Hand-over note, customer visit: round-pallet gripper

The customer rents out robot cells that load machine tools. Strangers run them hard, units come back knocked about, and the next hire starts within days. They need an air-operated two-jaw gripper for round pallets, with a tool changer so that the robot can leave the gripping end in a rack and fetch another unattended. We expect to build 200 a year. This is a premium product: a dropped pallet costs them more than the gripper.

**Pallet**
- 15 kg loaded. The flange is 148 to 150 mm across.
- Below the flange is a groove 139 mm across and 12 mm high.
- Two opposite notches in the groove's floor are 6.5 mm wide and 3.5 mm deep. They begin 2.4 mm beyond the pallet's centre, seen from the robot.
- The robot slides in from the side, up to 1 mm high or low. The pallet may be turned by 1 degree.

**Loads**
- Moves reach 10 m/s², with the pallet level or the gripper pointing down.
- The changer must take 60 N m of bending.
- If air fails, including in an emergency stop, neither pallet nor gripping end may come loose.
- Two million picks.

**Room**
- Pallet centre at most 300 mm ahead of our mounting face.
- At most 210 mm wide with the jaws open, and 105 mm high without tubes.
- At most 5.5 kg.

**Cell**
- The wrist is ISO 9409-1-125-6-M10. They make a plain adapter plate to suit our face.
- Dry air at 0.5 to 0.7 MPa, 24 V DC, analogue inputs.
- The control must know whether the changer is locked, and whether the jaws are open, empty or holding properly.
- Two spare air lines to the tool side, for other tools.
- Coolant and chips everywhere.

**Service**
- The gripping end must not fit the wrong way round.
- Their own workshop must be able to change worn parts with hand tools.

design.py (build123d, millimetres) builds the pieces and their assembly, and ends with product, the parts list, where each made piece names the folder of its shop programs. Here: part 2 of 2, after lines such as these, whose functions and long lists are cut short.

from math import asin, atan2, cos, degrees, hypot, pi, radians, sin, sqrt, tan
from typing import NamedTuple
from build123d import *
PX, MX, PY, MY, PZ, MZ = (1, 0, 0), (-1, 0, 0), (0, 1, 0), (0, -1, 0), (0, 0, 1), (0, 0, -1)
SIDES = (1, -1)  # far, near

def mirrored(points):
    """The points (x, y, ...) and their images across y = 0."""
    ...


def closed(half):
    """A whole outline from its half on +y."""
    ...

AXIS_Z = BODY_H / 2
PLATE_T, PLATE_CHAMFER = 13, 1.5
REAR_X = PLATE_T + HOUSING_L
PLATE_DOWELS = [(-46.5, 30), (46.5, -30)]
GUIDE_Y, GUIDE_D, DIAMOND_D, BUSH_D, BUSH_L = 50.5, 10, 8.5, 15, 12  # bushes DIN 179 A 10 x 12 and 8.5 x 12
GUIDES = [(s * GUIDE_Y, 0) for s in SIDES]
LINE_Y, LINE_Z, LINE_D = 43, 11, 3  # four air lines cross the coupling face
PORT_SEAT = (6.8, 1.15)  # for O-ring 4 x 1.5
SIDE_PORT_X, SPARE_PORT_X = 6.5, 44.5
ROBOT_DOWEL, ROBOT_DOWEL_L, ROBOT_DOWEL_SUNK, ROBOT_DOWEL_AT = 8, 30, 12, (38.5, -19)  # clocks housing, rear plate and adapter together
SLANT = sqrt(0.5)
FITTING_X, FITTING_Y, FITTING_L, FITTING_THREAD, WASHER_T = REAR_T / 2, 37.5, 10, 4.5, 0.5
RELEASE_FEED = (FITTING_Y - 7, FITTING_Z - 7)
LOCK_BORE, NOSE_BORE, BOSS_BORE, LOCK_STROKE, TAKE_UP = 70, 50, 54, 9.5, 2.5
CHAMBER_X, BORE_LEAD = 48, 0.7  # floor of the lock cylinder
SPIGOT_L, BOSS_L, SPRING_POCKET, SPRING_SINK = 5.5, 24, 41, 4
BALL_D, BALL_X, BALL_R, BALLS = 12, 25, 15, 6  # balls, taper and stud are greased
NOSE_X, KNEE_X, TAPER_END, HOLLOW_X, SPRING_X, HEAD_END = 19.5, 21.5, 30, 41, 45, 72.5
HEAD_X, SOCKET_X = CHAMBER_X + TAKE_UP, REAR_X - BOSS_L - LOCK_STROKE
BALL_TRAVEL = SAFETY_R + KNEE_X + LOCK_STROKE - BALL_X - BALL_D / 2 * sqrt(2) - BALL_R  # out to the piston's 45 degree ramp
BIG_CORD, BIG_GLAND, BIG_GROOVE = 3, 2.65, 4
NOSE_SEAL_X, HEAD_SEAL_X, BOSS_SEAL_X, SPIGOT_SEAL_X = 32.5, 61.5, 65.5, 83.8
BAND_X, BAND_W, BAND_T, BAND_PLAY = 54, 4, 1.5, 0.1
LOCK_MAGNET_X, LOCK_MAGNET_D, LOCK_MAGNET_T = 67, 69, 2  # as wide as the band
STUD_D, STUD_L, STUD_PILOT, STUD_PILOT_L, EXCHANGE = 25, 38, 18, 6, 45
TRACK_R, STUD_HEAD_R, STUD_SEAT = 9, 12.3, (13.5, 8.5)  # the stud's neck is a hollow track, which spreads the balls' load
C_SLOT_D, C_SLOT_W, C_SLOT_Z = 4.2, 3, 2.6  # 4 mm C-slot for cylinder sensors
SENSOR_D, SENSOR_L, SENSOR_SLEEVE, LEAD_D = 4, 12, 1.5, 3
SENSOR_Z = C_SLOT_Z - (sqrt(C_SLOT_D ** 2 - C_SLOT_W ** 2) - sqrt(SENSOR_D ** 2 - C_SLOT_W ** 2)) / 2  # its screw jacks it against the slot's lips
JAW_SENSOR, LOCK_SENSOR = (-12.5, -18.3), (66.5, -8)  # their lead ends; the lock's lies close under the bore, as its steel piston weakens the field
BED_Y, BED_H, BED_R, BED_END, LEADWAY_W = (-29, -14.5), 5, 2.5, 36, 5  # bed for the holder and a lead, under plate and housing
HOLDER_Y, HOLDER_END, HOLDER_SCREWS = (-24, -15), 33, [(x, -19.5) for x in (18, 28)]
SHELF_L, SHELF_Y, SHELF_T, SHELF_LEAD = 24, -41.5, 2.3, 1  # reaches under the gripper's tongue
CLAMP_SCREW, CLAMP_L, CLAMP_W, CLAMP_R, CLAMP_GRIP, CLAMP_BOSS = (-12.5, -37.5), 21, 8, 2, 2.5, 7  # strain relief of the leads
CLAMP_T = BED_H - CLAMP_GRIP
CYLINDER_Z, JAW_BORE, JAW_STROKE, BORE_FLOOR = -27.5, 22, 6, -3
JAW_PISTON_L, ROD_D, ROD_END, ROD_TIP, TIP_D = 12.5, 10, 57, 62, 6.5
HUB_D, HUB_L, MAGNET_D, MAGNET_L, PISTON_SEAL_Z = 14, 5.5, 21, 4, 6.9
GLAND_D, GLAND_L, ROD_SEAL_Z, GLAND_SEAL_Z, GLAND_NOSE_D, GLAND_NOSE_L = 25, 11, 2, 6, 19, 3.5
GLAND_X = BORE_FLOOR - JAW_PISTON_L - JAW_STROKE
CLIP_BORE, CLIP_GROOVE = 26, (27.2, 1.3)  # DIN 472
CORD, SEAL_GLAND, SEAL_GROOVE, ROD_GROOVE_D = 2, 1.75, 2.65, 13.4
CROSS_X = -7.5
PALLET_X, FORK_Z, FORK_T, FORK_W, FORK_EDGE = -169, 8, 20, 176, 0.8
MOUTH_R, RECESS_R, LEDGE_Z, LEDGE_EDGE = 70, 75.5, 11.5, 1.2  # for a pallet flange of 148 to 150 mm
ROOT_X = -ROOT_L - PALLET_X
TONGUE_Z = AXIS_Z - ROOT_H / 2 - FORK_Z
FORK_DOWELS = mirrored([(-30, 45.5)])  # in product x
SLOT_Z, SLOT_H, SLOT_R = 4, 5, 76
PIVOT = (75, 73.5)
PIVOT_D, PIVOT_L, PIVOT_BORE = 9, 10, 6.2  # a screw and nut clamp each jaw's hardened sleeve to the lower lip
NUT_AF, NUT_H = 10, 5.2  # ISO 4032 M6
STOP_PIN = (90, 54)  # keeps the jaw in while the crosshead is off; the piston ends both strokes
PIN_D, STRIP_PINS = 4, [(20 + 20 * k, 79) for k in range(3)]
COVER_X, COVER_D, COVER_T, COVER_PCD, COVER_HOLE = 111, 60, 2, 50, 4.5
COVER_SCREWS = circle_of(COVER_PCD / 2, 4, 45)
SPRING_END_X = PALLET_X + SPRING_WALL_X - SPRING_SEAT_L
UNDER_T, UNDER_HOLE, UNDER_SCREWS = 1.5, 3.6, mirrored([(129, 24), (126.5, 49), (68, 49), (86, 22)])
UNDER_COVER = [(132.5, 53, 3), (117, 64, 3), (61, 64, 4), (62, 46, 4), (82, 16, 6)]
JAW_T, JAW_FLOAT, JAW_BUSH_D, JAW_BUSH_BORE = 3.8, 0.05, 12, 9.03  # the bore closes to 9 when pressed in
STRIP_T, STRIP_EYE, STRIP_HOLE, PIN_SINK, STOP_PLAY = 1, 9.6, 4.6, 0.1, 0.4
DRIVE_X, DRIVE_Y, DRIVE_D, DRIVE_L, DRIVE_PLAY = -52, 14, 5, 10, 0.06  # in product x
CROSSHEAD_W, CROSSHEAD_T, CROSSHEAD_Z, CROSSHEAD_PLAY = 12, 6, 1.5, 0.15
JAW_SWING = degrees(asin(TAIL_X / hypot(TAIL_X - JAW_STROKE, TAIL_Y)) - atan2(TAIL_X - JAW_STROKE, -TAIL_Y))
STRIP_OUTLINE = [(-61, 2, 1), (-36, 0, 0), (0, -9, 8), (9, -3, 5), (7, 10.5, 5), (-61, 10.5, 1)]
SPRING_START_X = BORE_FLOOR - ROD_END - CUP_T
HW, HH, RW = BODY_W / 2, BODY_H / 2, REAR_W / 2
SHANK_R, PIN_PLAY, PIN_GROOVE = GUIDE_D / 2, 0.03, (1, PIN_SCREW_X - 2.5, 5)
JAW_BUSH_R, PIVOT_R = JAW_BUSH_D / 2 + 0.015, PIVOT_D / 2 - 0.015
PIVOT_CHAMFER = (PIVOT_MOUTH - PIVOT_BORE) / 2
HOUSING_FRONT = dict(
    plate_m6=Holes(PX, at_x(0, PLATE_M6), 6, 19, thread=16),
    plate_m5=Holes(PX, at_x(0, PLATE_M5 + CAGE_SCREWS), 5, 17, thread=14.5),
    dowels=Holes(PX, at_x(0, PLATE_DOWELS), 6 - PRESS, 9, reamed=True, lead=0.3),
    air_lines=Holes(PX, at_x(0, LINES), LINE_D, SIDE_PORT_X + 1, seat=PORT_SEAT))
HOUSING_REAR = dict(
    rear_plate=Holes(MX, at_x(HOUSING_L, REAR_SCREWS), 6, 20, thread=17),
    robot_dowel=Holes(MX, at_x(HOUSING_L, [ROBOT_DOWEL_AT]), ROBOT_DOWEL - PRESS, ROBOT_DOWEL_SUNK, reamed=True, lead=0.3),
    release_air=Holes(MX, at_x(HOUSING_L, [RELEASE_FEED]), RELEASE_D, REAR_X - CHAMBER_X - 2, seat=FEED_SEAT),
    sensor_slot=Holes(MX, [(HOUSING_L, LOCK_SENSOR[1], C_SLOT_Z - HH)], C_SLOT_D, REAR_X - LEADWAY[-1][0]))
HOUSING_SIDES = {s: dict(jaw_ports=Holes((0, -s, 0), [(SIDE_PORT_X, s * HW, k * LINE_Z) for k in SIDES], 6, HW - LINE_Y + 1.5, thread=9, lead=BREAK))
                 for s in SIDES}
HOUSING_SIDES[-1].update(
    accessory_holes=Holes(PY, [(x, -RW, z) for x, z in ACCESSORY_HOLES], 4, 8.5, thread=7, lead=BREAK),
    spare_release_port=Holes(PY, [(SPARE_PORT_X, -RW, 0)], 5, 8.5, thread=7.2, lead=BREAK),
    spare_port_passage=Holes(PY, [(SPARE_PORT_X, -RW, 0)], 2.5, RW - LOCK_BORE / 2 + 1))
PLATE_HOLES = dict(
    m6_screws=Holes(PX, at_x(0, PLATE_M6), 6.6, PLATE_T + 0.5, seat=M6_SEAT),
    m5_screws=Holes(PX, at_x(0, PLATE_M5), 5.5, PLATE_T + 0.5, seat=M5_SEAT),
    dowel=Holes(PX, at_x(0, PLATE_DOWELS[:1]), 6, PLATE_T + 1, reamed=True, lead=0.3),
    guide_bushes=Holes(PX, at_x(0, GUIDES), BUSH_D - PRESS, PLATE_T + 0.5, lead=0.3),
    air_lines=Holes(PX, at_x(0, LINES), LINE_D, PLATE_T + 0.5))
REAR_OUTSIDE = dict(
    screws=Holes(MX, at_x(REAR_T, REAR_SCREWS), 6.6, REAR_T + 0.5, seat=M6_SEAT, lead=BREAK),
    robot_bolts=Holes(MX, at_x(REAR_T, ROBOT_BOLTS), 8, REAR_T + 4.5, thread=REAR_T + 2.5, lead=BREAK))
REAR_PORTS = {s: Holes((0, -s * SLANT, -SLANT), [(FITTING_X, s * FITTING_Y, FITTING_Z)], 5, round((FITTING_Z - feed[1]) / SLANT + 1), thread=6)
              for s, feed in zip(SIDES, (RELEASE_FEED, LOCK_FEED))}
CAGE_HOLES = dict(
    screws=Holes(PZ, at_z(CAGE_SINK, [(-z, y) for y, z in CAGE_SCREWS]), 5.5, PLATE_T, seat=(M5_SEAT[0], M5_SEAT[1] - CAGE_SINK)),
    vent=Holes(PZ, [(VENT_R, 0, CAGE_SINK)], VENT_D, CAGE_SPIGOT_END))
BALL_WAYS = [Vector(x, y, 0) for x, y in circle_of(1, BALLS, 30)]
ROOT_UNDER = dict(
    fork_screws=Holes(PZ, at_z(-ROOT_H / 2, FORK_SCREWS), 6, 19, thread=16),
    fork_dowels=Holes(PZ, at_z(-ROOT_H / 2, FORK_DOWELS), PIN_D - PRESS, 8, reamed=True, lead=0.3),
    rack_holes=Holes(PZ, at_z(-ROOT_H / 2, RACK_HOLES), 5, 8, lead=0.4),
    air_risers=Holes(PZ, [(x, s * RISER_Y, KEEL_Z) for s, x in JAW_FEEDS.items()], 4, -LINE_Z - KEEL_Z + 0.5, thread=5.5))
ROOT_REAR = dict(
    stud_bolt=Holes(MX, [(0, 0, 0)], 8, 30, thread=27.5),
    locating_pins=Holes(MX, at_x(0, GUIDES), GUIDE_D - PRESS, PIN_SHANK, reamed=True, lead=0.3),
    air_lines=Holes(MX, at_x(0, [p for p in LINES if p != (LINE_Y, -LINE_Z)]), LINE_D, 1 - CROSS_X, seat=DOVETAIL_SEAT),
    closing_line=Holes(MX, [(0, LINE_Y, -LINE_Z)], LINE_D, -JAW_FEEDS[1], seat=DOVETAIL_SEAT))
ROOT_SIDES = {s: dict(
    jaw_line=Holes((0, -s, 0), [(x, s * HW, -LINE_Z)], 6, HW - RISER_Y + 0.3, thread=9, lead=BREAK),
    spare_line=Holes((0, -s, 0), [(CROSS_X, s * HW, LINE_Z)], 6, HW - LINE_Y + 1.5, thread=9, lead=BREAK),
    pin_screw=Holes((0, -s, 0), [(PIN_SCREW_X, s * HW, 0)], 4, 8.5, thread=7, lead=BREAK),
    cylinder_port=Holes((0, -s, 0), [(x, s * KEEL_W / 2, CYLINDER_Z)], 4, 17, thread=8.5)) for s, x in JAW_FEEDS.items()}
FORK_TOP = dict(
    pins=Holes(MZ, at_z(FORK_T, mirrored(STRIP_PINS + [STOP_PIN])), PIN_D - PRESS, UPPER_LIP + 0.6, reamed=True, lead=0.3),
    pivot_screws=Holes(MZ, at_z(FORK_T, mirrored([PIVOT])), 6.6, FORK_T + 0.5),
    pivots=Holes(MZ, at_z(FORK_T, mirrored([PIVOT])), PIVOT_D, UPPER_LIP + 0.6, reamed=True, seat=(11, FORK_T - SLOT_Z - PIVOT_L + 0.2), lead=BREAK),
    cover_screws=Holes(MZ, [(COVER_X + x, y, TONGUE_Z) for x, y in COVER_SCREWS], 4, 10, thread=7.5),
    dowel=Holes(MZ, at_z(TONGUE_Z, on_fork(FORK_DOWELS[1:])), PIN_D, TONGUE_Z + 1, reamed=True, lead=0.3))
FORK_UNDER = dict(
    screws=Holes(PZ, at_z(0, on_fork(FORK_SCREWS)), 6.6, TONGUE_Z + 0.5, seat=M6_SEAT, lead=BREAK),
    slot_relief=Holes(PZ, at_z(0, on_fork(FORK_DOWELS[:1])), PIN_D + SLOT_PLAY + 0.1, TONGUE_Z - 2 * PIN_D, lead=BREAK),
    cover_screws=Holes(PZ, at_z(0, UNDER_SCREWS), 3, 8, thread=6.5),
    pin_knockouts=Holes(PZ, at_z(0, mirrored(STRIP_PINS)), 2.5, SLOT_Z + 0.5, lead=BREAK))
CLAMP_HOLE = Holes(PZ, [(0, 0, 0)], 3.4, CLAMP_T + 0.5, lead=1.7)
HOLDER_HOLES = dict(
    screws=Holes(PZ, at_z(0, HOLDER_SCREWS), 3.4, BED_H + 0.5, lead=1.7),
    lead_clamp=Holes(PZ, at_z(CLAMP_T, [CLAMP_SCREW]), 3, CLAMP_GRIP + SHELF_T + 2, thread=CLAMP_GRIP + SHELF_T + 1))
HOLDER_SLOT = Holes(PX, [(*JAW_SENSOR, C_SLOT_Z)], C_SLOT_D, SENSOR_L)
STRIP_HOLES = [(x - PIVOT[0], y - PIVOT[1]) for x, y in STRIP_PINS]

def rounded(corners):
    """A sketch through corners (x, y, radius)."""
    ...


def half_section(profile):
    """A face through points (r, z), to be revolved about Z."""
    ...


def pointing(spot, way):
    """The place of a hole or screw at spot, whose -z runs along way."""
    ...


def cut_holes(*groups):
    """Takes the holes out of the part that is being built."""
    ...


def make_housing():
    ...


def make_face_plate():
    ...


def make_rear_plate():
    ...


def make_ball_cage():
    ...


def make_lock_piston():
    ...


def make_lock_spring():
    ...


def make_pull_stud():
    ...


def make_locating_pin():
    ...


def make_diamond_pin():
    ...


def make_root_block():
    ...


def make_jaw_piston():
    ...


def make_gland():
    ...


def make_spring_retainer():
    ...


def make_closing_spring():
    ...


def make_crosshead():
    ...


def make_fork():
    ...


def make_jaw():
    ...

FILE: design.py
def make_jaw_bush():
    r = JAW_BUSH_BORE / 2
    with BuildPart() as bush:
        revolve(half_section([(r, 0), (JAW_BUSH_R, 0), (JAW_BUSH_R, JAW_T - 0.3), (JAW_BUSH_R - 0.3, JAW_T), (r, JAW_T)]), Axis.Z)
    return bush.part


def make_pivot_sleeve():
    r = PIVOT_BORE / 2
    with BuildPart() as sleeve:
        revolve(half_section([(r, 0), (PIVOT_R - 0.2, 0), (PIVOT_R, 0.2), (PIVOT_R, PIVOT_L - 0.2), (PIVOT_R - 0.2, PIVOT_L), (r, PIVOT_L)]), Axis.Z)
        chamfer(sleeve.edges().filter_by(GeomType.CIRCLE).group_by(SortBy.RADIUS)[0], PIVOT_CHAMFER)
    return sleeve.part


def make_wear_strip():
    with BuildPart() as strip:
        with BuildSketch():
            add(rounded(STRIP_OUTLINE))
            Circle(STRIP_EYE / 2, mode=Mode.SUBTRACT)
            with Locations(*STRIP_HOLES):
                Circle(STRIP_HOLE / 2, mode=Mode.SUBTRACT)
        extrude(amount=STRIP_T)
    return strip.part


def make_round_cover():
    with BuildPart() as cover:
        with BuildSketch():
            Circle(COVER_D / 2 - 0.1)
            with Locations((ROOT_X - COVER_X - 0.2, 0)):
                Rectangle(COVER_D, COVER_D, align=(Align.MIN, Align.CENTER), mode=Mode.SUBTRACT)
            with Locations(*COVER_SCREWS):
                Circle(COVER_HOLE / 2, mode=Mode.SUBTRACT)
        extrude(amount=COVER_T)
    return cover.part


def make_under_cover():
    with BuildPart() as cover:
        with BuildSketch():
            add(rounded(closed(UNDER_COVER)))
            with Locations(*UNDER_SCREWS):
                Circle(UNDER_HOLE / 2, mode=Mode.SUBTRACT)
        extrude(amount=UNDER_T)
    return cover.part


# ---------------------------------------------------------------- sensor holder
HOLDER_BAR = [(x, y) for x, ys in ((JAW_SENSOR[0], HOLDER_Y[::-1]), (HOLDER_END, HOLDER_Y)) for y in ys]
HOLDER_SHELF = [(0, HOLDER_Y[1]), (4 - SHELF_L, HOLDER_Y[1]), (-SHELF_L, HOLDER_Y[1] - 2), (-SHELF_L, SHELF_Y), (0, SHELF_Y)]


def make_sensor_holder():
    with BuildPart() as holder:
        # The shelf butts on the face plate; the gripper slides in over its bevel
        with BuildSketch(Plane.XY.offset(BED_H)):
            Polygon(*HOLDER_SHELF, align=None)
        extrude(amount=SHELF_T)
        with BuildSketch(Plane.XZ):
            Polygon((-SHELF_L, BED_H + SHELF_T), (SHELF_LEAD - SHELF_L, BED_H + SHELF_T), (-SHELF_L, BED_H + SHELF_T - SHELF_LEAD), align=None)
        extrude(amount=-SHELF_Y, mode=Mode.SUBTRACT)
        # Bar with the jaw sensor's slot
        with BuildSketch():
            Polygon(*HOLDER_BAR, align=None)
        extrude(amount=BED_H)
        with BuildSketch():
            SlotCenterPoint(JAW_SENSOR, (JAW_SENSOR[0] + SENSOR_L, JAW_SENSOR[1]), C_SLOT_W)
        extrude(amount=C_SLOT_Z, mode=Mode.SUBTRACT)
        # Boss for the lead clamp
        with BuildSketch(Plane.XY.offset(CLAMP_T)):
            with Locations(CLAMP_SCREW):
                Circle(CLAMP_BOSS / 2)
        extrude(amount=CLAMP_GRIP)
        cut_holes(*HOLDER_HOLES.values(), HOLDER_SLOT)
    return holder.part


def clamp_plan():
    with BuildSketch(mode=Mode.PRIVATE) as plan:
        RectangleRounded(CLAMP_L, CLAMP_W, CLAMP_R)
    return plan.sketch


def make_lead_clamp():
    with BuildPart() as clamp:
        extrude(clamp_plan(), amount=CLAMP_T)
        cut_holes(CLAMP_HOLE)
    return clamp.part


# ---------------------------------------------------------------- bought parts
def socket_screw(profile, key, top, depth):
    with BuildPart() as screw:
        revolve(half_section(profile), Axis.Z)
        with BuildSketch(Plane.XY.offset(top)):
            RegularPolygon(key / 2, 6, major_radius=False)
        extrude(amount=-depth, mode=Mode.SUBTRACT)
    return screw.part


def shank(d, length):
    return [(0, -length), (0.4 * d, -length), (d / 2, 0.1 * d - length)]


def make_cap_screw(d, length):
    head, key = {5: (8.5, 4), 6: (10, 5), 8: (13, 6)}[d]
    return socket_screw(shank(d, length) + [(d / 2, 0), (head / 2, 0), (head / 2, 0.9 * d), (0.45 * head, d), (0, d)], key, d, 0.55 * d)


def make_button_screw(d, length):
    head, high, key = {3: (5.7, 1.65, 2), 4: (7.6, 2.2, 2.5)}[d]
    with BuildPart() as screw:
        with BuildSketch(Plane.XZ):
            with BuildLine():
                Polyline((0.42 * d, high), (0, high), *shank(d, length), (d / 2, 0), (head / 2, 0), (head / 2, 0.3))
                RadiusArc((head / 2, 0.3), (0.42 * d, high), -d)
            make_face()
        revolve(axis=Axis.Z)
        with BuildSketch(Plane.XY.offset(high)):
            RegularPolygon(key / 2, 6, major_radius=False)
        extrude(amount=-0.6 * high, mode=Mode.SUBTRACT)
    return screw.part


def make_countersunk_screw(d, length):
    return socket_screw(shank(d, length) + [(d / 2, -0.62 * d), (1.12 * d, 0), (0, 0)], (d + 1) / 2, 0, 0.45 * d)


def make_set_screw(d, length):
    return socket_screw(shank(d, length) + [(d / 2, 0), (0, 0)], d / 2, 0, 0.39 * d)


def make_nut():
    r = NUT_AF / 2
    with BuildPart() as nut:
        with BuildSketch():
            RegularPolygon(r, 6, major_radius=False)
        extrude(amount=NUT_H)
        revolve(half_section([(3, 0), (r, 0), (r + 1, 0.8), (r + 1, NUT_H - 0.8), (r, NUT_H), (3, NUT_H)]), Axis.Z, mode=Mode.INTERSECT)
    return nut.part


def make_dowel(d, length):
    with BuildPart() as dowel:
        Cylinder(d / 2, length, align=(Align.CENTER, Align.CENTER, Align.MIN))
        chamfer(dowel.edges().filter_by(GeomType.CIRCLE), d / 10)
    return dowel.part


def make_ring(bore, outside, length):
    with BuildPart() as ring:
        with BuildSketch():
            Circle(outside / 2)
            Circle(bore / 2, mode=Mode.SUBTRACT)
        extrude(amount=length)
    return ring.part


def make_guide_bush(bore):
    with BuildPart() as bush:
        add(make_ring(bore, BUSH_D, BUSH_L))
        chamfer(bush.edges().filter_by(GeomType.CIRCLE), 0.5)
    return bush.part


def make_split_band(outside, wall):
    with BuildPart() as band:
        add(make_ring(outside - 2 * wall, outside, BAND_W - 0.1))
        Box(outside, 1.5, 3 * BAND_W, align=(Align.MIN, Align.CENTER, Align.CENTER), mode=Mode.SUBTRACT)
    return band.part


def make_o_ring(bore, cord):
    with BuildPart() as ring:
        Torus((bore + cord) / 2, cord / 2)
    return ring.part


def make_ball():
    with BuildPart() as ball:
        Sphere(BALL_D / 2)
    return ball.part


def make_circlip():
    with BuildPart() as clip:
        with BuildSketch():
            Circle(CLIP_GROOVE[0] / 2)
            with Locations((0.5, 0)):
                Circle(11.4, mode=Mode.SUBTRACT)
            with Locations(*mirrored([(9.8, 4.4)])):
                Circle(2.2)
                Circle(1, mode=Mode.SUBTRACT)
            Rectangle(CLIP_BORE, 5, align=(Align.MIN, Align.CENTER), mode=Mode.SUBTRACT)
        extrude(amount=1.2)
    return clip.part


def make_air_fitting():
    with BuildPart() as fitting:
        with BuildSketch(Plane.XY.offset(2)):
            RegularPolygon(5, 6, major_radius=False)
        extrude(amount=6)
        revolve(half_section([(0, 2), (5, 2), (5.8, 2.5), (5.8, 7.5), (5, 8), (0, 8)]), Axis.Z, mode=Mode.INTERSECT)
        revolve(half_section([(0, -FITTING_THREAD), (2.5, -FITTING_THREAD), (2.5, 0), (4.8, 0), (4.8, FITTING_L - 0.6), (4.2, FITTING_L), (0, FITTING_L)]), Axis.Z)
        revolve(half_section([(0, -FITTING_THREAD), (1.2, -FITTING_THREAD), (1.2, 1), (2, 1), (2, 6), (2.75, 6), (2.75, FITTING_L), (0, FITTING_L)]),
                Axis.Z, mode=Mode.SUBTRACT)
    return fitting.part


def make_release_ring():
    with BuildPart() as ring:
        revolve(half_section([(2.05, 6), (2.75, 6), (2.75, 11.8), (5.3, 11.8), (5.3, 12.5), (4.8, 12.9), (2.4, 12.9), (2.05, 12.5)]), Axis.Z)
    return ring.part


def make_hall_sensor():
    """It lies along x with its rib down, and the lead leaves toward -x."""
    screw_x, tip_r, rib = SENSOR_L - 2.5, 0.75, 2.3
    with BuildPart() as sensor:
        with BuildSketch(Plane.YZ):
            Circle(SENSOR_D / 2)
            Rectangle(C_SLOT_W - 0.2, rib, align=(Align.CENTER, Align.MAX))
        extrude(amount=SENSOR_L)
        # Moulded sleeve on the lead
        with BuildSketch(Plane.YZ):
            Circle(LEAD_D / 2 + 0.2)
        extrude(amount=-SENSOR_SLEEVE)
        # Tip and slot of the clamp screw
        with Locations((screw_x, 0, 0)):
            Cylinder(tip_r, C_SLOT_Z - SENSOR_Z + sqrt(C_SLOT_D ** 2 / 4 - tip_r ** 2), align=(Align.CENTER, Align.CENTER, Align.MIN))
        with Locations((screw_x, 0, -rib)):
            Box(2.4, 0.4, 1.6, mode=Mode.SUBTRACT)
    return sensor.part


# ---------------------------------------------------------------- leads
HANK, HANK_TURN, HANK_L = Vector(19, -160, 0), -13, 84


def hank(lead):
    """Points and headings of one lead: long loops, then turns round their waist."""
    path = []
    for k in range(5):
        n = 2 * k + lead
        r, waist, h = (11, 14, 12, 13.5, 10)[k], 7 - 2.8 * (n % 3), 8.5 + 3 * (n // 3) + 0.5 * (n % 3)
        for end in SIDES:
            reach = HANK_L / 2 - (2, 0, 3, 6, 10)[k] - 2.8 * lead - r
            rise, shift, lean = 3 + 1.8 * n, (2, -1, 3, 0, 2)[k] + lead, 1.4 * end * (1 - 2 * (k % 2))
            path += [((0, end * waist, h), (end, 0, 0)), ((end * reach, shift + end * r, rise + lean), (end, 0, 0)),
                     ((end * (reach + r), shift, rise), (0, -end, -lean / r)), ((end * reach, shift - end * r, rise - lean), (-end, 0, 0))]
    for k in range(15):
        a, r, sway = k * pi / 2, 12.5 + 0.8 * sin(1.1 * k), 1.6 * cos(k * pi / 2 + lead)
        path.append(((15 - 16 * lead - k + sway, -r * cos(a), 14.5 - r * sin(a)), (-0.6, r * sin(a), -r * cos(a))))
    return [(Vector(p).rotate(Axis.Z, HANK_TURN) + HANK, Vector(way).rotate(Axis.Z, HANK_TURN)) for p, way in path]


def laid(points):
    return [["coupling", list(Vector(p)), list(Vector(way).normalized())] for p, way in points]


PINCH_Z = BED_H - CLAMP_GRIP / 2
JAW_LEAD = [((JAW_SENSOR[0] - SENSOR_SLEEVE, JAW_SENSOR[1], SENSOR_Z), MX), ((-23, -27.5, 3.2), MY), ((-20.5, CLAMP_SCREW[1], PINCH_Z), (0.35, -1, 0)),
            ((-17, -53, 3), MY), ((-21.5, -76, 1.5), (-2, -9, 0)), ((-27, -107, 1.5), MY), ((-16, -137, 1.5), (6, -8, 0))]
LOCK_LEAD = [((LOCK_SENSOR[0] - SENSOR_SLEEVE, LOCK_SENSOR[1], SENSOR_Z), MX), ((56, LOCK_SENSOR[1], SENSOR_Z), MX),
             ((49.1, -10.9, SENSOR_Z), (-1, -1, 0)), ((36.4, -23.6, SENSOR_Z), (-1, -1, 0)),
             ((29.5, -26.5, SENSOR_Z), MX), ((2, -26, SENSOR_Z), MX), ((-7, CLAMP_SCREW[1], PINCH_Z), MY),
             ((-5.5, -56, 2.5), MY), ((-11, -75, 2), (-4, -9, 0)), ((-23, -107, 3), (-2, -9, 0)), ((-15, -134, 4.5), (7, -7, 0))]
LEAD_ENDS = [((-2, -143, 13), (-1, 0.3, 0)), ((-15, -147, 3), (-1, -0.1, 0))]
CORE_ENDS = [[(-35, -134, 2), (-34, -137, 2), (-26, -142, 2)], [(-31, -143, 6), (-29, -141, 7), (-32, -145, 6)]]


def leads():
    cables = []
    for k, run in enumerate((JAW_LEAD, LOCK_LEAD)):
        cables.append({"d": LEAD_D, "finish": "#8e9ca8 plastic", "through": laid(run + hank(k) + [LEAD_ENDS[k]])})
        cables += [{"d": 1.1, "finish": f"{colour} plastic", "through": laid([LEAD_ENDS[k], (end, Vector(end) - Vector(LEAD_ENDS[k][0]))])}
                   for colour, end in zip(("blue", "black", "brown"), CORE_ENDS[k])]
    return cables


if __name__ == "__main__":
    AXIS = Location((0, 0, AXIS_Z))
    HOUSING, REAR, FORK = AXIS * Pos(PLATE_T, 0, 0), AXIS * Pos(REAR_X, 0, 0), Location((PALLET_X, 0, FORK_Z))
    ROD_Z, JAW_Z = AXIS_Z + CYLINDER_Z, FORK_Z + SLOT_Z + JAW_FLOAT
    PIVOTS = mirrored([(PALLET_X + PIVOT[0], PIVOT[1], JAW_Z)])

    def on_axis(x, y=0, z=0):
        return Location((x, y, AXIS_Z + z), (0, 90, 0))

    def on_rod(x):
        return Location((x, 0, ROD_Z), (0, -90, 0))

    def sunk(frame, holes, depth=None):
        """The places of what sits in the holes, on their seats or so deep under their mouths."""
        depth = holes.seat[1] if depth is None else depth
        return [frame * pointing(Vector(spot) + Vector(holes.way) * depth, holes.way) for spot in holes.spots]

    def in_tine(side, z, thickness):
        """The near jaw and strip are the far ones turned over."""
        return Location((PALLET_X + PIVOT[0], side * PIVOT[1], z + thickness * (side < 0)), (180 * (side < 0), 0, 0))

    m6x20, m6x25, m5x20 = make_cap_screw(6, 20), make_cap_screw(6, 25), make_cap_screw(5, 20)
    side_plug, keel_plug, pin_screw = make_set_screw(6, 6), make_set_screw(4, 4), make_set_screw(4, 5)
    port_seal, holder_screw, sensor = make_o_ring(4, 1.5), make_countersunk_screw(3, 10), make_hall_sensor()
    jaw, jaw_bush, strip, ball = make_jaw(), make_jaw_bush(), make_wear_strip(), make_ball()
    fitting, release_ring, sleeve, nut = make_air_fitting(), make_release_ring(), make_pivot_sleeve(), make_nut()
    plate_dowel, fork_dowel, strip_pin, stop_pin, drive_pin = make_dowel(6, 20), make_dowel(PIN_D, 20), make_dowel(PIN_D, 10), make_dowel(PIN_D, 14), make_dowel(DRIVE_D, DRIVE_L)
    cover_screw, under_screw, washer = make_button_screw(4, 8), make_button_screw(3, 6), make_ring(5, 8, WASHER_T)
    ball_ways = [Vector(0, way.Y, -way.X) for way in BALL_WAYS]
    squeezed = PORT_SEAT[1] / 2
    fittings = [sunk(REAR, REAR_PORTS[s], -WASHER_T)[0] for s in SIDES]

    assembly = Compound(children=[
        HOUSING * make_housing(),  # Housing-1
        AXIS * make_face_plate(),  # Face plate-1
        REAR * make_rear_plate(),  # Rear plate-1
        on_axis(0) * make_ball_cage(),  # Ball cage-1
        on_axis(0) * make_lock_piston(),  # Lock piston-1
        on_axis(SPRING_X) * make_lock_spring(),  # Lock spring-1
        *[Location(Vector(BALL_X, 0, AXIS_Z) + way * BALL_R) * ball for way in ball_ways],  # Lock ball
        on_axis(HEAD_SEAL_X + BIG_GROOVE / 2) * make_o_ring(64.5, BIG_CORD),  # Bore seal-1
        on_axis(NOSE_SEAL_X + BIG_GROOVE / 2) * make_o_ring(44.5, BIG_CORD),  # Nose seal-1
        on_axis(BOSS_SEAL_X + SEAL_GROOVE / 2) * make_o_ring(50.5, CORD),  # Boss seal-1
        on_axis(SPIGOT_SEAL_X + SEAL_GROOVE / 2) * make_o_ring(66.5, CORD),  # Spigot seal-1
        on_axis(BAND_X + 0.05) * make_split_band(LOCK_BORE - BAND_PLAY, BAND_T),  # Wear band-1
        on_axis(LOCK_MAGNET_X + 0.05) * make_split_band(LOCK_MAGNET_D, LOCK_MAGNET_T),  # Lock magnet-1
        *[place * port_seal for place in sunk(HOUSING, HOUSING_FRONT["air_lines"], squeezed)],  # Port seal
        sunk(HOUSING, HOUSING_REAR["release_air"], squeezed)[0] * make_o_ring(6, 1.5),  # Feed seal-1
        on_axis(PLATE_T - BUSH_L, *GUIDES[0]) * make_guide_bush(GUIDE_D),  # Guide bush-1
        on_axis(PLATE_T - BUSH_L, *GUIDES[1]) * make_guide_bush(DIAMOND_D),  # Small bush-1
        *[on_axis(2, y, z) * plate_dowel for y, z in PLATE_DOWELS],  # Plate dowel
        on_axis(REAR_X - ROBOT_DOWEL_SUNK, *ROBOT_DOWEL_AT) * make_dowel(ROBOT_DOWEL, ROBOT_DOWEL_L),  # Robot dowel-1

        *[place * m6x20 for place in sunk(AXIS, PLATE_HOLES["m6_screws"]) + sunk(REAR, REAR_OUTSIDE["screws"])],  # Screw M6
        *[place * m5x20 for place in sunk(AXIS, PLATE_HOLES["m5_screws"]) + sunk(on_axis(0), CAGE_HOLES["screws"])],  # Screw M5
        *[place * fitting for place in fittings],  # Air fitting
        *[place * Pos(0, 0, -WASHER_T) * washer for place in fittings],  # Sealing washer
        *[place * release_ring for place in fittings],  # Release ring
        sunk(HOUSING, HOUSING_SIDES[-1]["spare_release_port"], 1)[0] * make_set_screw(5, 5),  # Port plug-1
        Location() * make_sensor_holder(),  # Sensor holder-1
        *[Location((x, y, 0), (180, 0, 0)) * holder_screw for x, y in HOLDER_SCREWS],  # Holder screw
        *[Location((x, y, SENSOR_Z)) * sensor for x, y in (JAW_SENSOR, LOCK_SENSOR)],  # Hall sensor
        Location((*CLAMP_SCREW, 0)) * make_lead_clamp(),  # Lead clamp-1
        Location((*CLAMP_SCREW, 0), (180, 0, 0)) * make_countersunk_screw(3, 6),  # Clamp screw-1
        AXIS * make_root_block(),  # Root block-1
        on_axis(0) * make_pull_stud(),  # Pull stud-1
        on_axis(STUD_L - STUD_SEAT[1]) * make_cap_screw(8, 55),  # Stud bolt-1
        on_axis(0, *GUIDES[0]) * make_locating_pin(),  # Locating pin-1
        on_axis(0, *GUIDES[1]) * make_diamond_pin(),  # Diamond pin-1
        *[sunk(AXIS, ROOT_SIDES[s]["pin_screw"], HW - GUIDE_Y - SHANK_R + PIN_GROOVE[0] - 5)[0] * pin_screw for s in SIDES],  # Pin screw
        *[place * port_seal for name in ("air_lines", "closing_line") for place in sunk(AXIS, ROOT_REAR[name], squeezed)],  # Port seal
        *[sunk(AXIS, ROOT_SIDES[s][name], 1)[0] * side_plug for s in SIDES for name in ("jaw_line", "spare_line")],  # Side plug
        *[sunk(AXIS, ROOT_SIDES[s]["cylinder_port"], 0)[0] * keel_plug for s in SIDES],  # Keel plug
        *[place * keel_plug for place in sunk(AXIS, ROOT_UNDER["air_risers"], 0)],  # Keel plug
        on_rod(BORE_FLOOR) * make_jaw_piston(),  # Jaw piston-1
        on_rod(BORE_FLOOR - HUB_L + MAGNET_L) * make_ring(HUB_D, MAGNET_D, MAGNET_L),  # Magnet-1
        on_rod(BORE_FLOOR - PISTON_SEAL_Z - SEAL_GROOVE / 2) * make_o_ring(18.5, CORD),  # Piston seal-1
        on_rod(GLAND_X) * make_gland(),  # Gland-1
        on_rod(GLAND_X - GLAND_SEAL_Z - SEAL_GROOVE / 2) * make_o_ring(21.5, CORD),  # Gland seal-1
        on_rod(GLAND_X - ROD_SEAL_Z - SEAL_GROOVE / 2) * make_o_ring(ROD_D, CORD),  # Rod seal-1
        on_rod(GLAND_X - GLAND_L) * make_circlip(),  # Circlip-1
        on_rod(BORE_FLOOR - ROD_END) * make_spring_retainer(),  # Spring retainer-1
        on_rod(SPRING_START_X) * make_closing_spring(),  # Closing spring-1
        Location((DRIVE_X, 0, ROD_Z + CROSSHEAD_Z)) * make_crosshead(),  # Crosshead-1
        Location((DRIVE_X, 0, ROD_Z + CROSSHEAD_Z + CROSSHEAD_T)) * make_countersunk_screw(4, 12),  # Crosshead screw-1
        *[Location((DRIVE_X, s * DRIVE_Y, ROD_Z + CROSSHEAD_Z + CROSSHEAD_T - DRIVE_L)) * drive_pin for s in SIDES],  # Drive pin
        FORK * make_fork(),  # Fork-1
        *[place * m6x25 for place in sunk(FORK, FORK_UNDER["screws"])],  # Fork screw
        *[Location((x, y, FORK_Z + TONGUE_Z - 12)) * fork_dowel for x, y in FORK_DOWELS],  # Fork dowel
        *[in_tine(s, JAW_Z, JAW_T) * jaw for s in SIDES],  # Jaw
        *[in_tine(s, JAW_Z, JAW_T) * jaw_bush for s in SIDES],  # Jaw bush
        *[in_tine(s, FORK_Z + SLOT_Z + SLOT_H - STRIP_T, STRIP_T) * strip for s in SIDES],  # Wear strip
        *[FORK * Pos(x, y, SLOT_Z + SLOT_H - STRIP_T + PIN_SINK) * strip_pin for x, y in mirrored(STRIP_PINS)],  # Strip pin
        *[FORK * Pos(x, y, SLOT_Z + 1) * stop_pin for x, y in mirrored([STOP_PIN])],  # Stop pin
        *[FORK * Pos(x, y, SLOT_Z) * sleeve for x, y in mirrored([PIVOT])],  # Pivot sleeve
        *[FORK * Pos(x, y, SLOT_Z + PIVOT_L) * m6x20 for x, y in mirrored([PIVOT])],  # Pivot screw
        *[FORK * Pos(x, y, -NUT_H) * nut for x, y in mirrored([PIVOT])],  # Pivot nut
        FORK * Pos(COVER_X, 0, TONGUE_Z) * make_round_cover(),  # Round cover-1
        *[place * cover_screw for place in sunk(FORK, FORK_TOP["cover_screws"], -COVER_T)],  # Cover screw
        FORK * Pos(0, 0, -UNDER_T) * make_under_cover(),  # Under cover-1
        *[place * under_screw for place in sunk(FORK, FORK_UNDER["cover_screws"], -UNDER_T)],  # Under screw
    ])

    def copies(name, first, last=None):
        return [f"{name}-{k}" for k in (range(first, last + 1) if last else range(1, first + 1))]

    def made(name, material, finish):
        return {name: {"folder": name.lower().replace(" ", "_"), "material": material, "finish": finish}}

    def bought(name, what, finish=None, **more):
        return {name: {"bought": what, **({"finish": finish} if finish else {}), **more}}

    def male(d, pitch, start, end):
        return [{"male": True, "d": d, "pitch": pitch, "from": [0, 0, start], "to": [0, 0, end]}]

    def put(what, way, travel):
        return {"put": [what] if isinstance(what, str) else what, "from": list(way), "travel": travel}

    BLACK, NBR = "#1b1b1e anodised", dict(finish="black rubber", material="rubber NBR")
    AIR, PAYLOAD = 0.5, 15  # N/mm2, kg
    balls = [f"ball {k + 1}" for k in range(BALLS)]
    lock_piston = ["Lock piston-1", "Bore seal-1", "Nose seal-1", "Wear band-1", "Lock magnet-1"]

    product = {
        "name": "Pneumatic pallet gripper with ball-lock coupling",
        "yearly": 200,
        "pieces": {
            **made("Housing", "aluminium 6061-T6", BLACK),
            **made("Rear plate", "aluminium 6061-T6", BLACK),
            **made("Face plate", "stainless steel 420", "stainless steel"),
            **made("Ball cage", "stainless steel 420", "#6f7174 steel"),
            **made("Lock piston", "case-hardening steel 16MnCr5", "blackened steel"),
            **made("Lock spring", "spring steel", "steel"),
            **made("Root block", "aluminium 6061-T6", BLACK),
            **made("Pull stud", "case-hardening steel 16MnCr5", "blackened steel"),
            **made("Locating pin", "stainless steel 420", "stainless steel"),
            **made("Diamond pin", "stainless steel 420", "stainless steel"),
            **made("Jaw piston", "stainless steel 303", "stainless steel"),
            **made("Gland", "phosphor bronze", "bronze"),
            **made("Spring retainer", "stainless steel 303", "stainless steel"),
            **made("Closing spring", "spring steel", "steel"),
            **made("Crosshead", "steel C45", "blackened steel"),
            **made("Fork", "aluminium 7075-T6", BLACK),
            **made("Jaw", "stainless steel 420", "blackened steel"),
            **made("Jaw bush", "phosphor bronze", "bronze"),
            **made("Pivot sleeve", "stainless steel 420", "stainless steel"),
            **made("Wear strip", "phosphor bronze", "bronze"),
            **made("Round cover", "stainless steel 304", "stainless steel"),
            **made("Under cover", "stainless steel 304", "stainless steel"),
            **made("Sensor holder", "aluminium 6061-T6", BLACK),
            **made("Lead clamp", "aluminium 6061-T6", BLACK),
            **bought("Lock ball", "BALL 12"),
            **bought("Bore seal", "ORING 64.5x3", **NBR),
            **bought("Boss seal", "ORING 50.5x2", **NBR),
            **bought("Spigot seal", "ORING 66.5x2", **NBR),
            **bought("Nose seal", "ORING 44.5x3", **NBR),
            **bought("Port seal", "ORING 4x1.5", **NBR),
            **bought("Feed seal", "ORING 6x1.5", **NBR),
            **bought("Piston seal", "ORING 18.5x2", **NBR),
            **bought("Gland seal", "ORING 21.5x2", **NBR),
            **bought("Rod seal", "ORING 10x2", **NBR),
            **bought("Wear band", "split piston guide ring 70 x 67 x 4", "brown plastic", material="PTFE", flexible=True),
            **bought("Guide bush", "drill bush DIN 179 A 10 x 12, hardened", "steel", material="bearing steel 100Cr6"),
            **bought("Small bush", "drill bush DIN 179 A 8.5 x 12, hardened", "steel", material="bearing steel 100Cr6"),
            **bought("Magnet", "cylinder magnet ring 21 x 14 x 4, bonded NdFeB, axial, 0.65 T", "dark grey plastic", grams=4.5),
            **bought("Lock magnet", "split cylinder magnet ring 69 x 65 x 4, NdFeB in rubber, radial, 0.4 T", "dark grey plastic", material="rubber NBR", grams=7),
            **bought("Circlip", "circlip DIN 472 26 x 1.2", "blackened steel", material="spring steel", flexible=True),
            **bought("Air fitting", "push-in fitting PC4-M5, 1 MPa", "nickel", material="brass C360", threads=male(5, 0.8, 0, -FITTING_THREAD)),
            **bought("Sealing washer", "push-in fitting PC4-M5, 1 MPa", "grey plastic", material="PA6"),
            **bought("Release ring", "push-in fitting PC4-M5, 1 MPa", "#2f6fe0 plastic", material="acetal (POM)"),
            **bought("Hall sensor", "Hall position sensor for a 4 mm C-slot, with clamp screw, 15 mm range, analogue output, 10-28 V 20 mA, IP67, 2 m lead",
                     "black plastic", grams=1),
            # The pivot screws are tightened to 5 N m only, in thread locker, so that the sleeves do not sink into the fork's lower lips
            **bought("Pivot screw", "ISO4762 M6x20", "blackened steel"),
            **bought("Pivot nut", "ISO4032 M6"),
            **bought("Screw M6", "ISO4762 M6x20", "blackened steel"),
            **bought("Screw M5", "ISO4762 M5x20", "blackened steel"),
            **bought("Fork screw", "ISO4762 M6x25", "blackened steel"),
            **bought("Stud bolt", "ISO4762 M8x55", "blackened steel"),
            **bought("Crosshead screw", "ISO10642 M4x12", "blackened steel"),
            **bought("Holder screw", "ISO10642 M3x10", "blackened steel"),
            **bought("Clamp screw", "ISO10642 M3x6", "blackened steel"),
            **bought("Cover screw", "ISO7380 M4x8", "stainless steel"),
            **bought("Under screw", "ISO7380 M3x6", "stainless steel"),
            **bought("Side plug", "ISO4026 M6x6", "blackened steel"),
            **bought("Port plug", "ISO4026 M5x5", "blackened steel"),
            **bought("Keel plug", "ISO4026 M4x4", "blackened steel"),
            **bought("Pin screw", "ISO4026 M4x5", "blackened steel"),
            **bought("Plate dowel", "ISO2338 6x20"),
            **bought("Robot dowel", "ISO2338 8x30"),
            **bought("Fork dowel", "ISO2338 4x20"),
            **bought("Strip pin", "ISO2338 4x10", "blackened steel"),
            **bought("Stop pin", "ISO2338 4x14", "blackened steel"),
            # The drive pins slide in the jaws' hardened forks, and are greased
            **bought("Drive pin", "dowel pin ISO 8734 A 5 m6 x 10, hardened 550 to 650 HV and ground", "steel", material="bearing steel 100Cr6"),
        },
        "bodies": {
            "coupling": ["Housing-1"],
            "lock piston": lock_piston,
            **{name: [copy] for name, copy in zip(balls, copies("Lock ball", BALLS))},
            "gripper": ["Root block-1", "Pull stud-1", "Stud bolt-1", "Gland-1", "Gland seal-1", "Rod seal-1", "Circlip-1", "Fork-1", "Round cover-1",
                        "Under cover-1", "Locating pin-1", "Diamond pin-1", "Closing spring-1", *copies("Port seal", 5, 8), *copies("Strip pin", 6), *copies("Under screw", 8),
                        *[c for name in ("Side plug", "Keel plug", "Fork screw", "Cover screw") for c in copies(name, 4)],
                        *[c for name in ("Pin screw", "Fork dowel", "Wear strip", "Stop pin", "Pivot sleeve", "Pivot screw", "Pivot nut") for c in copies(name, 2)]],
            "jaw piston": ["Jaw piston-1", "Magnet-1", "Piston seal-1", "Spring retainer-1", "Crosshead-1", "Crosshead screw-1", *copies("Drive pin", 2)],
            "far jaw": ["Jaw-1", "Jaw bush-1"],
            "near jaw": ["Jaw-2", "Jaw bush-2"],
        },
        "joins": [
            *[[c, "Face plate-1", "press"] for c in ("Guide bush-1", "Small bush-1")],
            *[[c, "Housing-1", "press"] for c in copies("Plate dowel", 2) + ["Robot dowel-1"]],
            *[[c, "Root block-1", "press"] for c in copies("Fork dowel", 2) + ["Locating pin-1", "Diamond pin-1"]],
            *[[c, "Fork-1", "press"] for c in copies("Strip pin", 6) + copies("Stop pin", 2)],
            *[[c, "Crosshead-1", "press"] for c in copies("Drive pin", 2)],
            *[[f"Jaw bush-{k}", f"Jaw-{k}", "press"] for k in (1, 2)],
            ["Magnet-1", "Jaw piston-1", "glue"],
            *[[c, "Root block-1", "glue"] for c in copies("Side plug", 4) + copies("Keel plug", 4) + copies("Pin screw", 2) + ["Stud bolt-1"]],
            ["Crosshead screw-1", "Jaw piston-1", "glue"],
            ["Port plug-1", "Housing-1", "glue"],
            ["Circlip-1", "Root block-1", "snap"],
            # Each sensor slides in its slot until its own set screw is tightened; the screw is drawn as part of it
            ["Hall sensor-1", "Sensor holder-1", "clamp"],
            ["Hall sensor-2", "Housing-1", "clamp"],
        ],
        "joints": [
            # With the gripper off, the lock piston runs on through its take-up to the cylinder's floor and the balls fall in toward their lips
            {"name": "lock", "type": "slide", "on": "coupling", "moves": "lock piston", "at": [HEAD_X, 0, AXIS_Z], "axis": PX, "range": [0, LOCK_STROKE]},
            *[{"name": name, "type": "slide", "on": "coupling", "moves": name, "at": Vector(BALL_X, 0, AXIS_Z) + way * BALL_R, "axis": way,
               "range": [0, BALL_TRAVEL]} for name, way in zip(balls, ball_ways)],
            {"name": "exchange", "type": "slide", "on": "coupling", "moves": "gripper", "at": [0, 0, AXIS_Z], "axis": MX, "range": [0, EXCHANGE],
             "after": {"lock": LOCK_STROKE}, "comes_out": True, "holds_by": ["Lock ball-1", "Pull stud-1"]},
            {"name": "grip", "type": "slide", "on": "gripper", "moves": "jaw piston", "at": [GLAND_X, 0, ROD_Z], "axis": MX, "range": [0, JAW_STROKE]},
            *[{"name": name, "type": "hinge", "on": "gripper", "moves": name, "at": pivot, "axis": [0, 0, -s], "range": [0, JAW_SWING]}
              for name, pivot, s in zip(("far jaw", "near jaw"), PIVOTS, SIDES)],
        ],
        "stops": [{"joint": "lock", "at": LOCK_STROKE, "between": ["Lock piston-1", "Rear plate-1"]},
                  {"joint": "exchange", "at": 0, "between": ["Root block-1", "Face plate-1"]},
                  {"joint": "grip", "at": 0, "between": ["Jaw piston-1", "Root block-1"]},
                  {"joint": "grip", "at": JAW_STROKE, "between": ["Jaw piston-1", "Gland-1"]}],
        "loops": [{"between": [name, "jaw piston"], "type": "slot", "at": [DRIVE_X, s * DRIVE_Y, JAW_Z + JAW_T / 2], "axis": PZ, "along": PY}
                  for name, s in zip(("far jaw", "near jaw"), SIDES)],
        # No spring moves the balls: the stud's head pushes them out as it passes, and the taper pushes them in
        "followers": [{"joint": name, "between": [copy, "Lock piston-1"], "toward": 1} for name, copy in zip(balls, copies("Lock ball", BALLS))],
        "springs": [{"copy": "Lock spring-1", "from": ["lock piston", [SPRING_X, 0, AXIS_Z]], "to": ["coupling", [REAR_X + SPRING_SINK, 0, AXIS_Z]]},
                    {"copy": "Closing spring-1", "from": ["jaw piston", [SPRING_START_X, 0, ROD_Z]], "to": ["gripper", [SPRING_END_X, 0, ROD_Z]]}],
        # Each cylinder is rated on its smaller side at 0.5 MPa, and peaks on its larger side at 0.7 MPa.
        "drives": [{"joint": "lock", "by": ["Housing-1", "Lock piston-1"], "rated": round(AIR * pi / 4 * (LOCK_BORE ** 2 - BOSS_BORE ** 2)),
                    "peak": round(0.7 * pi / 4 * (LOCK_BORE ** 2 - NOSE_BORE ** 2)), "speed": 9},
                   {"joint": "grip", "by": ["Root block-1", "Jaw piston-1"], "rated": round(AIR * pi / 4 * (JAW_BORE ** 2 - ROD_D ** 2)),
                    "peak": round(0.7 * pi / 4 * JAW_BORE ** 2), "speed": 30}],
        "tools": [{"on": "Fork-1", "at": [PALLET_X, 0, FORK_Z + LEDGE_Z], "payload_kg": PAYLOAD}],
        # Supply: one rail, 24 V DC from the robot's fused I/O, 20 mA for each sensor.
        # Each sensor reaches an analogue input by its own lead: brown +24 V, blue 0 V, black signal.
        # Hall sensor-1 reads the jaw piston through the keel: 0 mm empty, 0.4 to 1 pallet latched, 1.4 to 2.4 not latched, 6 open; no field, gripper off.
        # Hall sensor-2 reads the lock piston: -2.5 mm shut empty, -1 to 1 locked, 9.5 released. The robot lifts only on locked and latched.
        # Air, 0.5 to 0.7 MPa. Lock: a 5/2 valve, which stays put at an emergency stop; the near fitting locks and the far one releases.
        # Jaws: a 5/3 valve with exhaust centre; the lower near side port opens them and the lower far one closes them. It is centred before
        # the lock may release, and while no gripper is on, so the lines across the coupling face are dead whenever it is open.
        # Without air one spring holds the jaws shut, and the other the lock, with 1.5 kN on the stud; under more, the safety land holds.
        "cables": leads(),
        "order": [
            put("Housing-1", PZ, 100),
            put(copies("Port seal", 4) + copies("Plate dowel", 2), MX, 30),
            {"group": "face plate", "steps": [put("Face plate-1", MX, 30), put(["Guide bush-1", "Small bush-1"], MX, 20)]},
            put("@face plate", MX, 30),
            put(copies("Screw M6", 4) + copies("Screw M5", 4), MX, 35),
            {"group": "cage", "steps": [put("Ball cage-1", MX, 40), *[put(c, way, 30) for c, way in zip(copies("Lock ball", BALLS), ball_ways)]]},
            put("@cage", MX, 45),
            put(copies("Screw M5", 5, 10), MX, 35),
            {"group": "lock piston", "steps": [put("Lock piston-1", PX, 60), put("Nose seal-1", MX, 35), put(["Wear band-1", "Bore seal-1", "Lock magnet-1"], PX, 25)]},
            put("@lock piston", PX, 80),
            put(["Lock spring-1", "Feed seal-1", "Robot dowel-1"], PX, 50),
            {"group": "rear plate", "steps": [put("Rear plate-1", PX, 30), put(["Spigot seal-1", "Boss seal-1"], MX, 30)]},
            put("@rear plate", PX, 35),
            put(copies("Screw M6", 5, 8), PX, 35),
            *[put([f"Air fitting-{k}", f"Sealing washer-{k}", f"Release ring-{k}"], (0, s * SLANT, SLANT), 15) for k, s in enumerate(SIDES, 1)],
            put("Port plug-1", MY, 25),
            {"put": ["Hall sensor-2"], "path": [[-SENSOR_L - 2, 0, 0], [0, 0, -15]]},
            put("Sensor holder-1", MZ, 15),
            put(copies("Holder screw", 2), MZ, 20),
            put("Hall sensor-1", MX, 30),
            put("Lead clamp-1", MZ, 15),
            put("Clamp screw-1", MZ, 15),
            {"group": "gripper", "steps": [
                put("Root block-1", PZ, 60),
                put(["Side plug-1", "Side plug-2", "Keel plug-1"], PY, 45),
                put(["Side plug-3", "Side plug-4", "Keel plug-2"], MY, 45),
                put(copies("Keel plug", 3, 4), MZ, 20),
                put(["Pull stud-1", "Locating pin-1", "Diamond pin-1", *copies("Port seal", 5, 8)], PX, 30),
                put("Stud bolt-1", PX, 70),
                put("Pin screw-1", PY, 15),
                put("Pin screw-2", MY, 15),
                {"group": "jaw piston", "steps": [put("Jaw piston-1", MX, 70), put(["Magnet-1", "Piston seal-1"], PX, 15)]},
                put("@jaw piston", MX, 45),
                {"group": "gland", "steps": [put("Gland-1", MX, 20), put(["Gland seal-1", "Rod seal-1"], PX, 15)]},
                put("@gland", MX, 50),
                put("Circlip-1", MX, 40),
                put("Spring retainer-1", MX, 15),
                put("Closing spring-1", MX, 15),
                {"group": "fork", "steps": [
                    put("Fork-1", PZ, 30),
                    *[step for k, s in enumerate(SIDES, 1) for step in (
                        {"group": f"jaw {k}", "steps": [put(f"Jaw-{k}", PZ, 10), put(f"Jaw bush-{k}", (0, 0, -s), 10)]},
                        {"put": [f"@jaw {k}"], "path": [[0, 12 * s, 0], [-28, 80 * s, 0]]},
                        put(f"Wear strip-{k}", (0, s, 0), 30))],
                    put(copies("Pivot sleeve", 2) + copies("Stop pin", 2) + copies("Strip pin", 6), PZ, 30),
                    put(copies("Pivot screw", 2), PZ, 30),
                    put(copies("Pivot nut", 2), MZ, 15)]},
                put("@fork", MX, 90),
                put(copies("Fork dowel", 2), MZ, 35),
                put(copies("Fork screw", 4), MZ, 40),
                {"group": "crosshead", "steps": [put("Crosshead-1", PZ, 15), put(copies("Drive pin", 2), PZ, 20)]},
                put("@crosshead", PZ, 55),
                put("Crosshead screw-1", PZ, 50),
                put("Round cover-1", PZ, 40),
                put(copies("Cover screw", 4), PZ, 45),
                put("Under cover-1", MZ, 15),
                put(copies("Under screw", 8), MZ, 15)]},
            {**put("@gripper", MX, 60), "aside": {**{c: [LOCK_STROKE, 0, 0] for c in lock_piston},
                                                  **{c: way * BALL_TRAVEL for c, way in zip(copies("Lock ball", BALLS), ball_ways)}}},
        ],
        # In an exchange the gripper rests on the pins of a rack, its lines are vented, and the robot backs the coupling off it
        "show": [{"move": {"grip": JAW_STROKE}, "seconds": 0.7}, {"move": {"grip": 0}, "seconds": 0.7},
                 {"move": {"lock": LOCK_STROKE}, "seconds": 0.5}, {"move": {"exchange": EXCHANGE}, "seconds": 1.2},
                 {"move": {"exchange": 0}, "seconds": 1.2}, {"move": {"lock": 0}, "seconds": 0.5},
                 {"move": {"grip": JAW_STROKE}, "seconds": 0.7}, {"move": {"grip": 0}, "seconds": 0.7}],
        "stands": False,
        "mounted": ["Rear plate-1"],
        "part_of": "industrial robot",
        "carries": [{"on": ["Fork-1"], "newtons": round(9.81 * PAYLOAD)}],
        "spec": {
            "grams": 4700,
            "volts": 24,
            "mates": [["Rear plate-1", "M8"], ["Housing-1", "M6"]],
            # The coupling is rated 60 N m, taken at the ledge under the pallet's centre.
            "loads": [{"on": "Fork-1", "newtons": round(60000 / -PALLET_X), "way": MZ, "at": [PALLET_X + 2, MOUTH_R + 3, FORK_Z + LEDGE_Z]},
                      {"in": "Housing-1", "bar": 7}, {"in": "Root block-1", "bar": 7}],
            "flows": [{"of": "air", "bar": 7, "bore": 2, "in": inlet, "out": outlet} for inlet, outlet in (
                ((fittings[1] * Pos(0, 0, 3)).position, [HEAD_END + 4, 0, AXIS_Z + (BOSS_BORE + LOCK_BORE) / 4]),
                ((fittings[0] * Pos(0, 0, 3)).position, [CHAMBER_X + 2, RELEASE_FEED[0] * 0.85, AXIS_Z + RELEASE_FEED[1] * 0.85]),
                ([PLATE_T + SIDE_PORT_X, 2 - HW, AXIS_Z - LINE_Z], [CROSS_X, -JAW_BORE / 2 - 2, ROD_Z]),
                ([PLATE_T + SIDE_PORT_X, HW - 2, AXIS_Z - LINE_Z], [GLAND_X + 3, 8, ROD_Z]))],
        },
    }
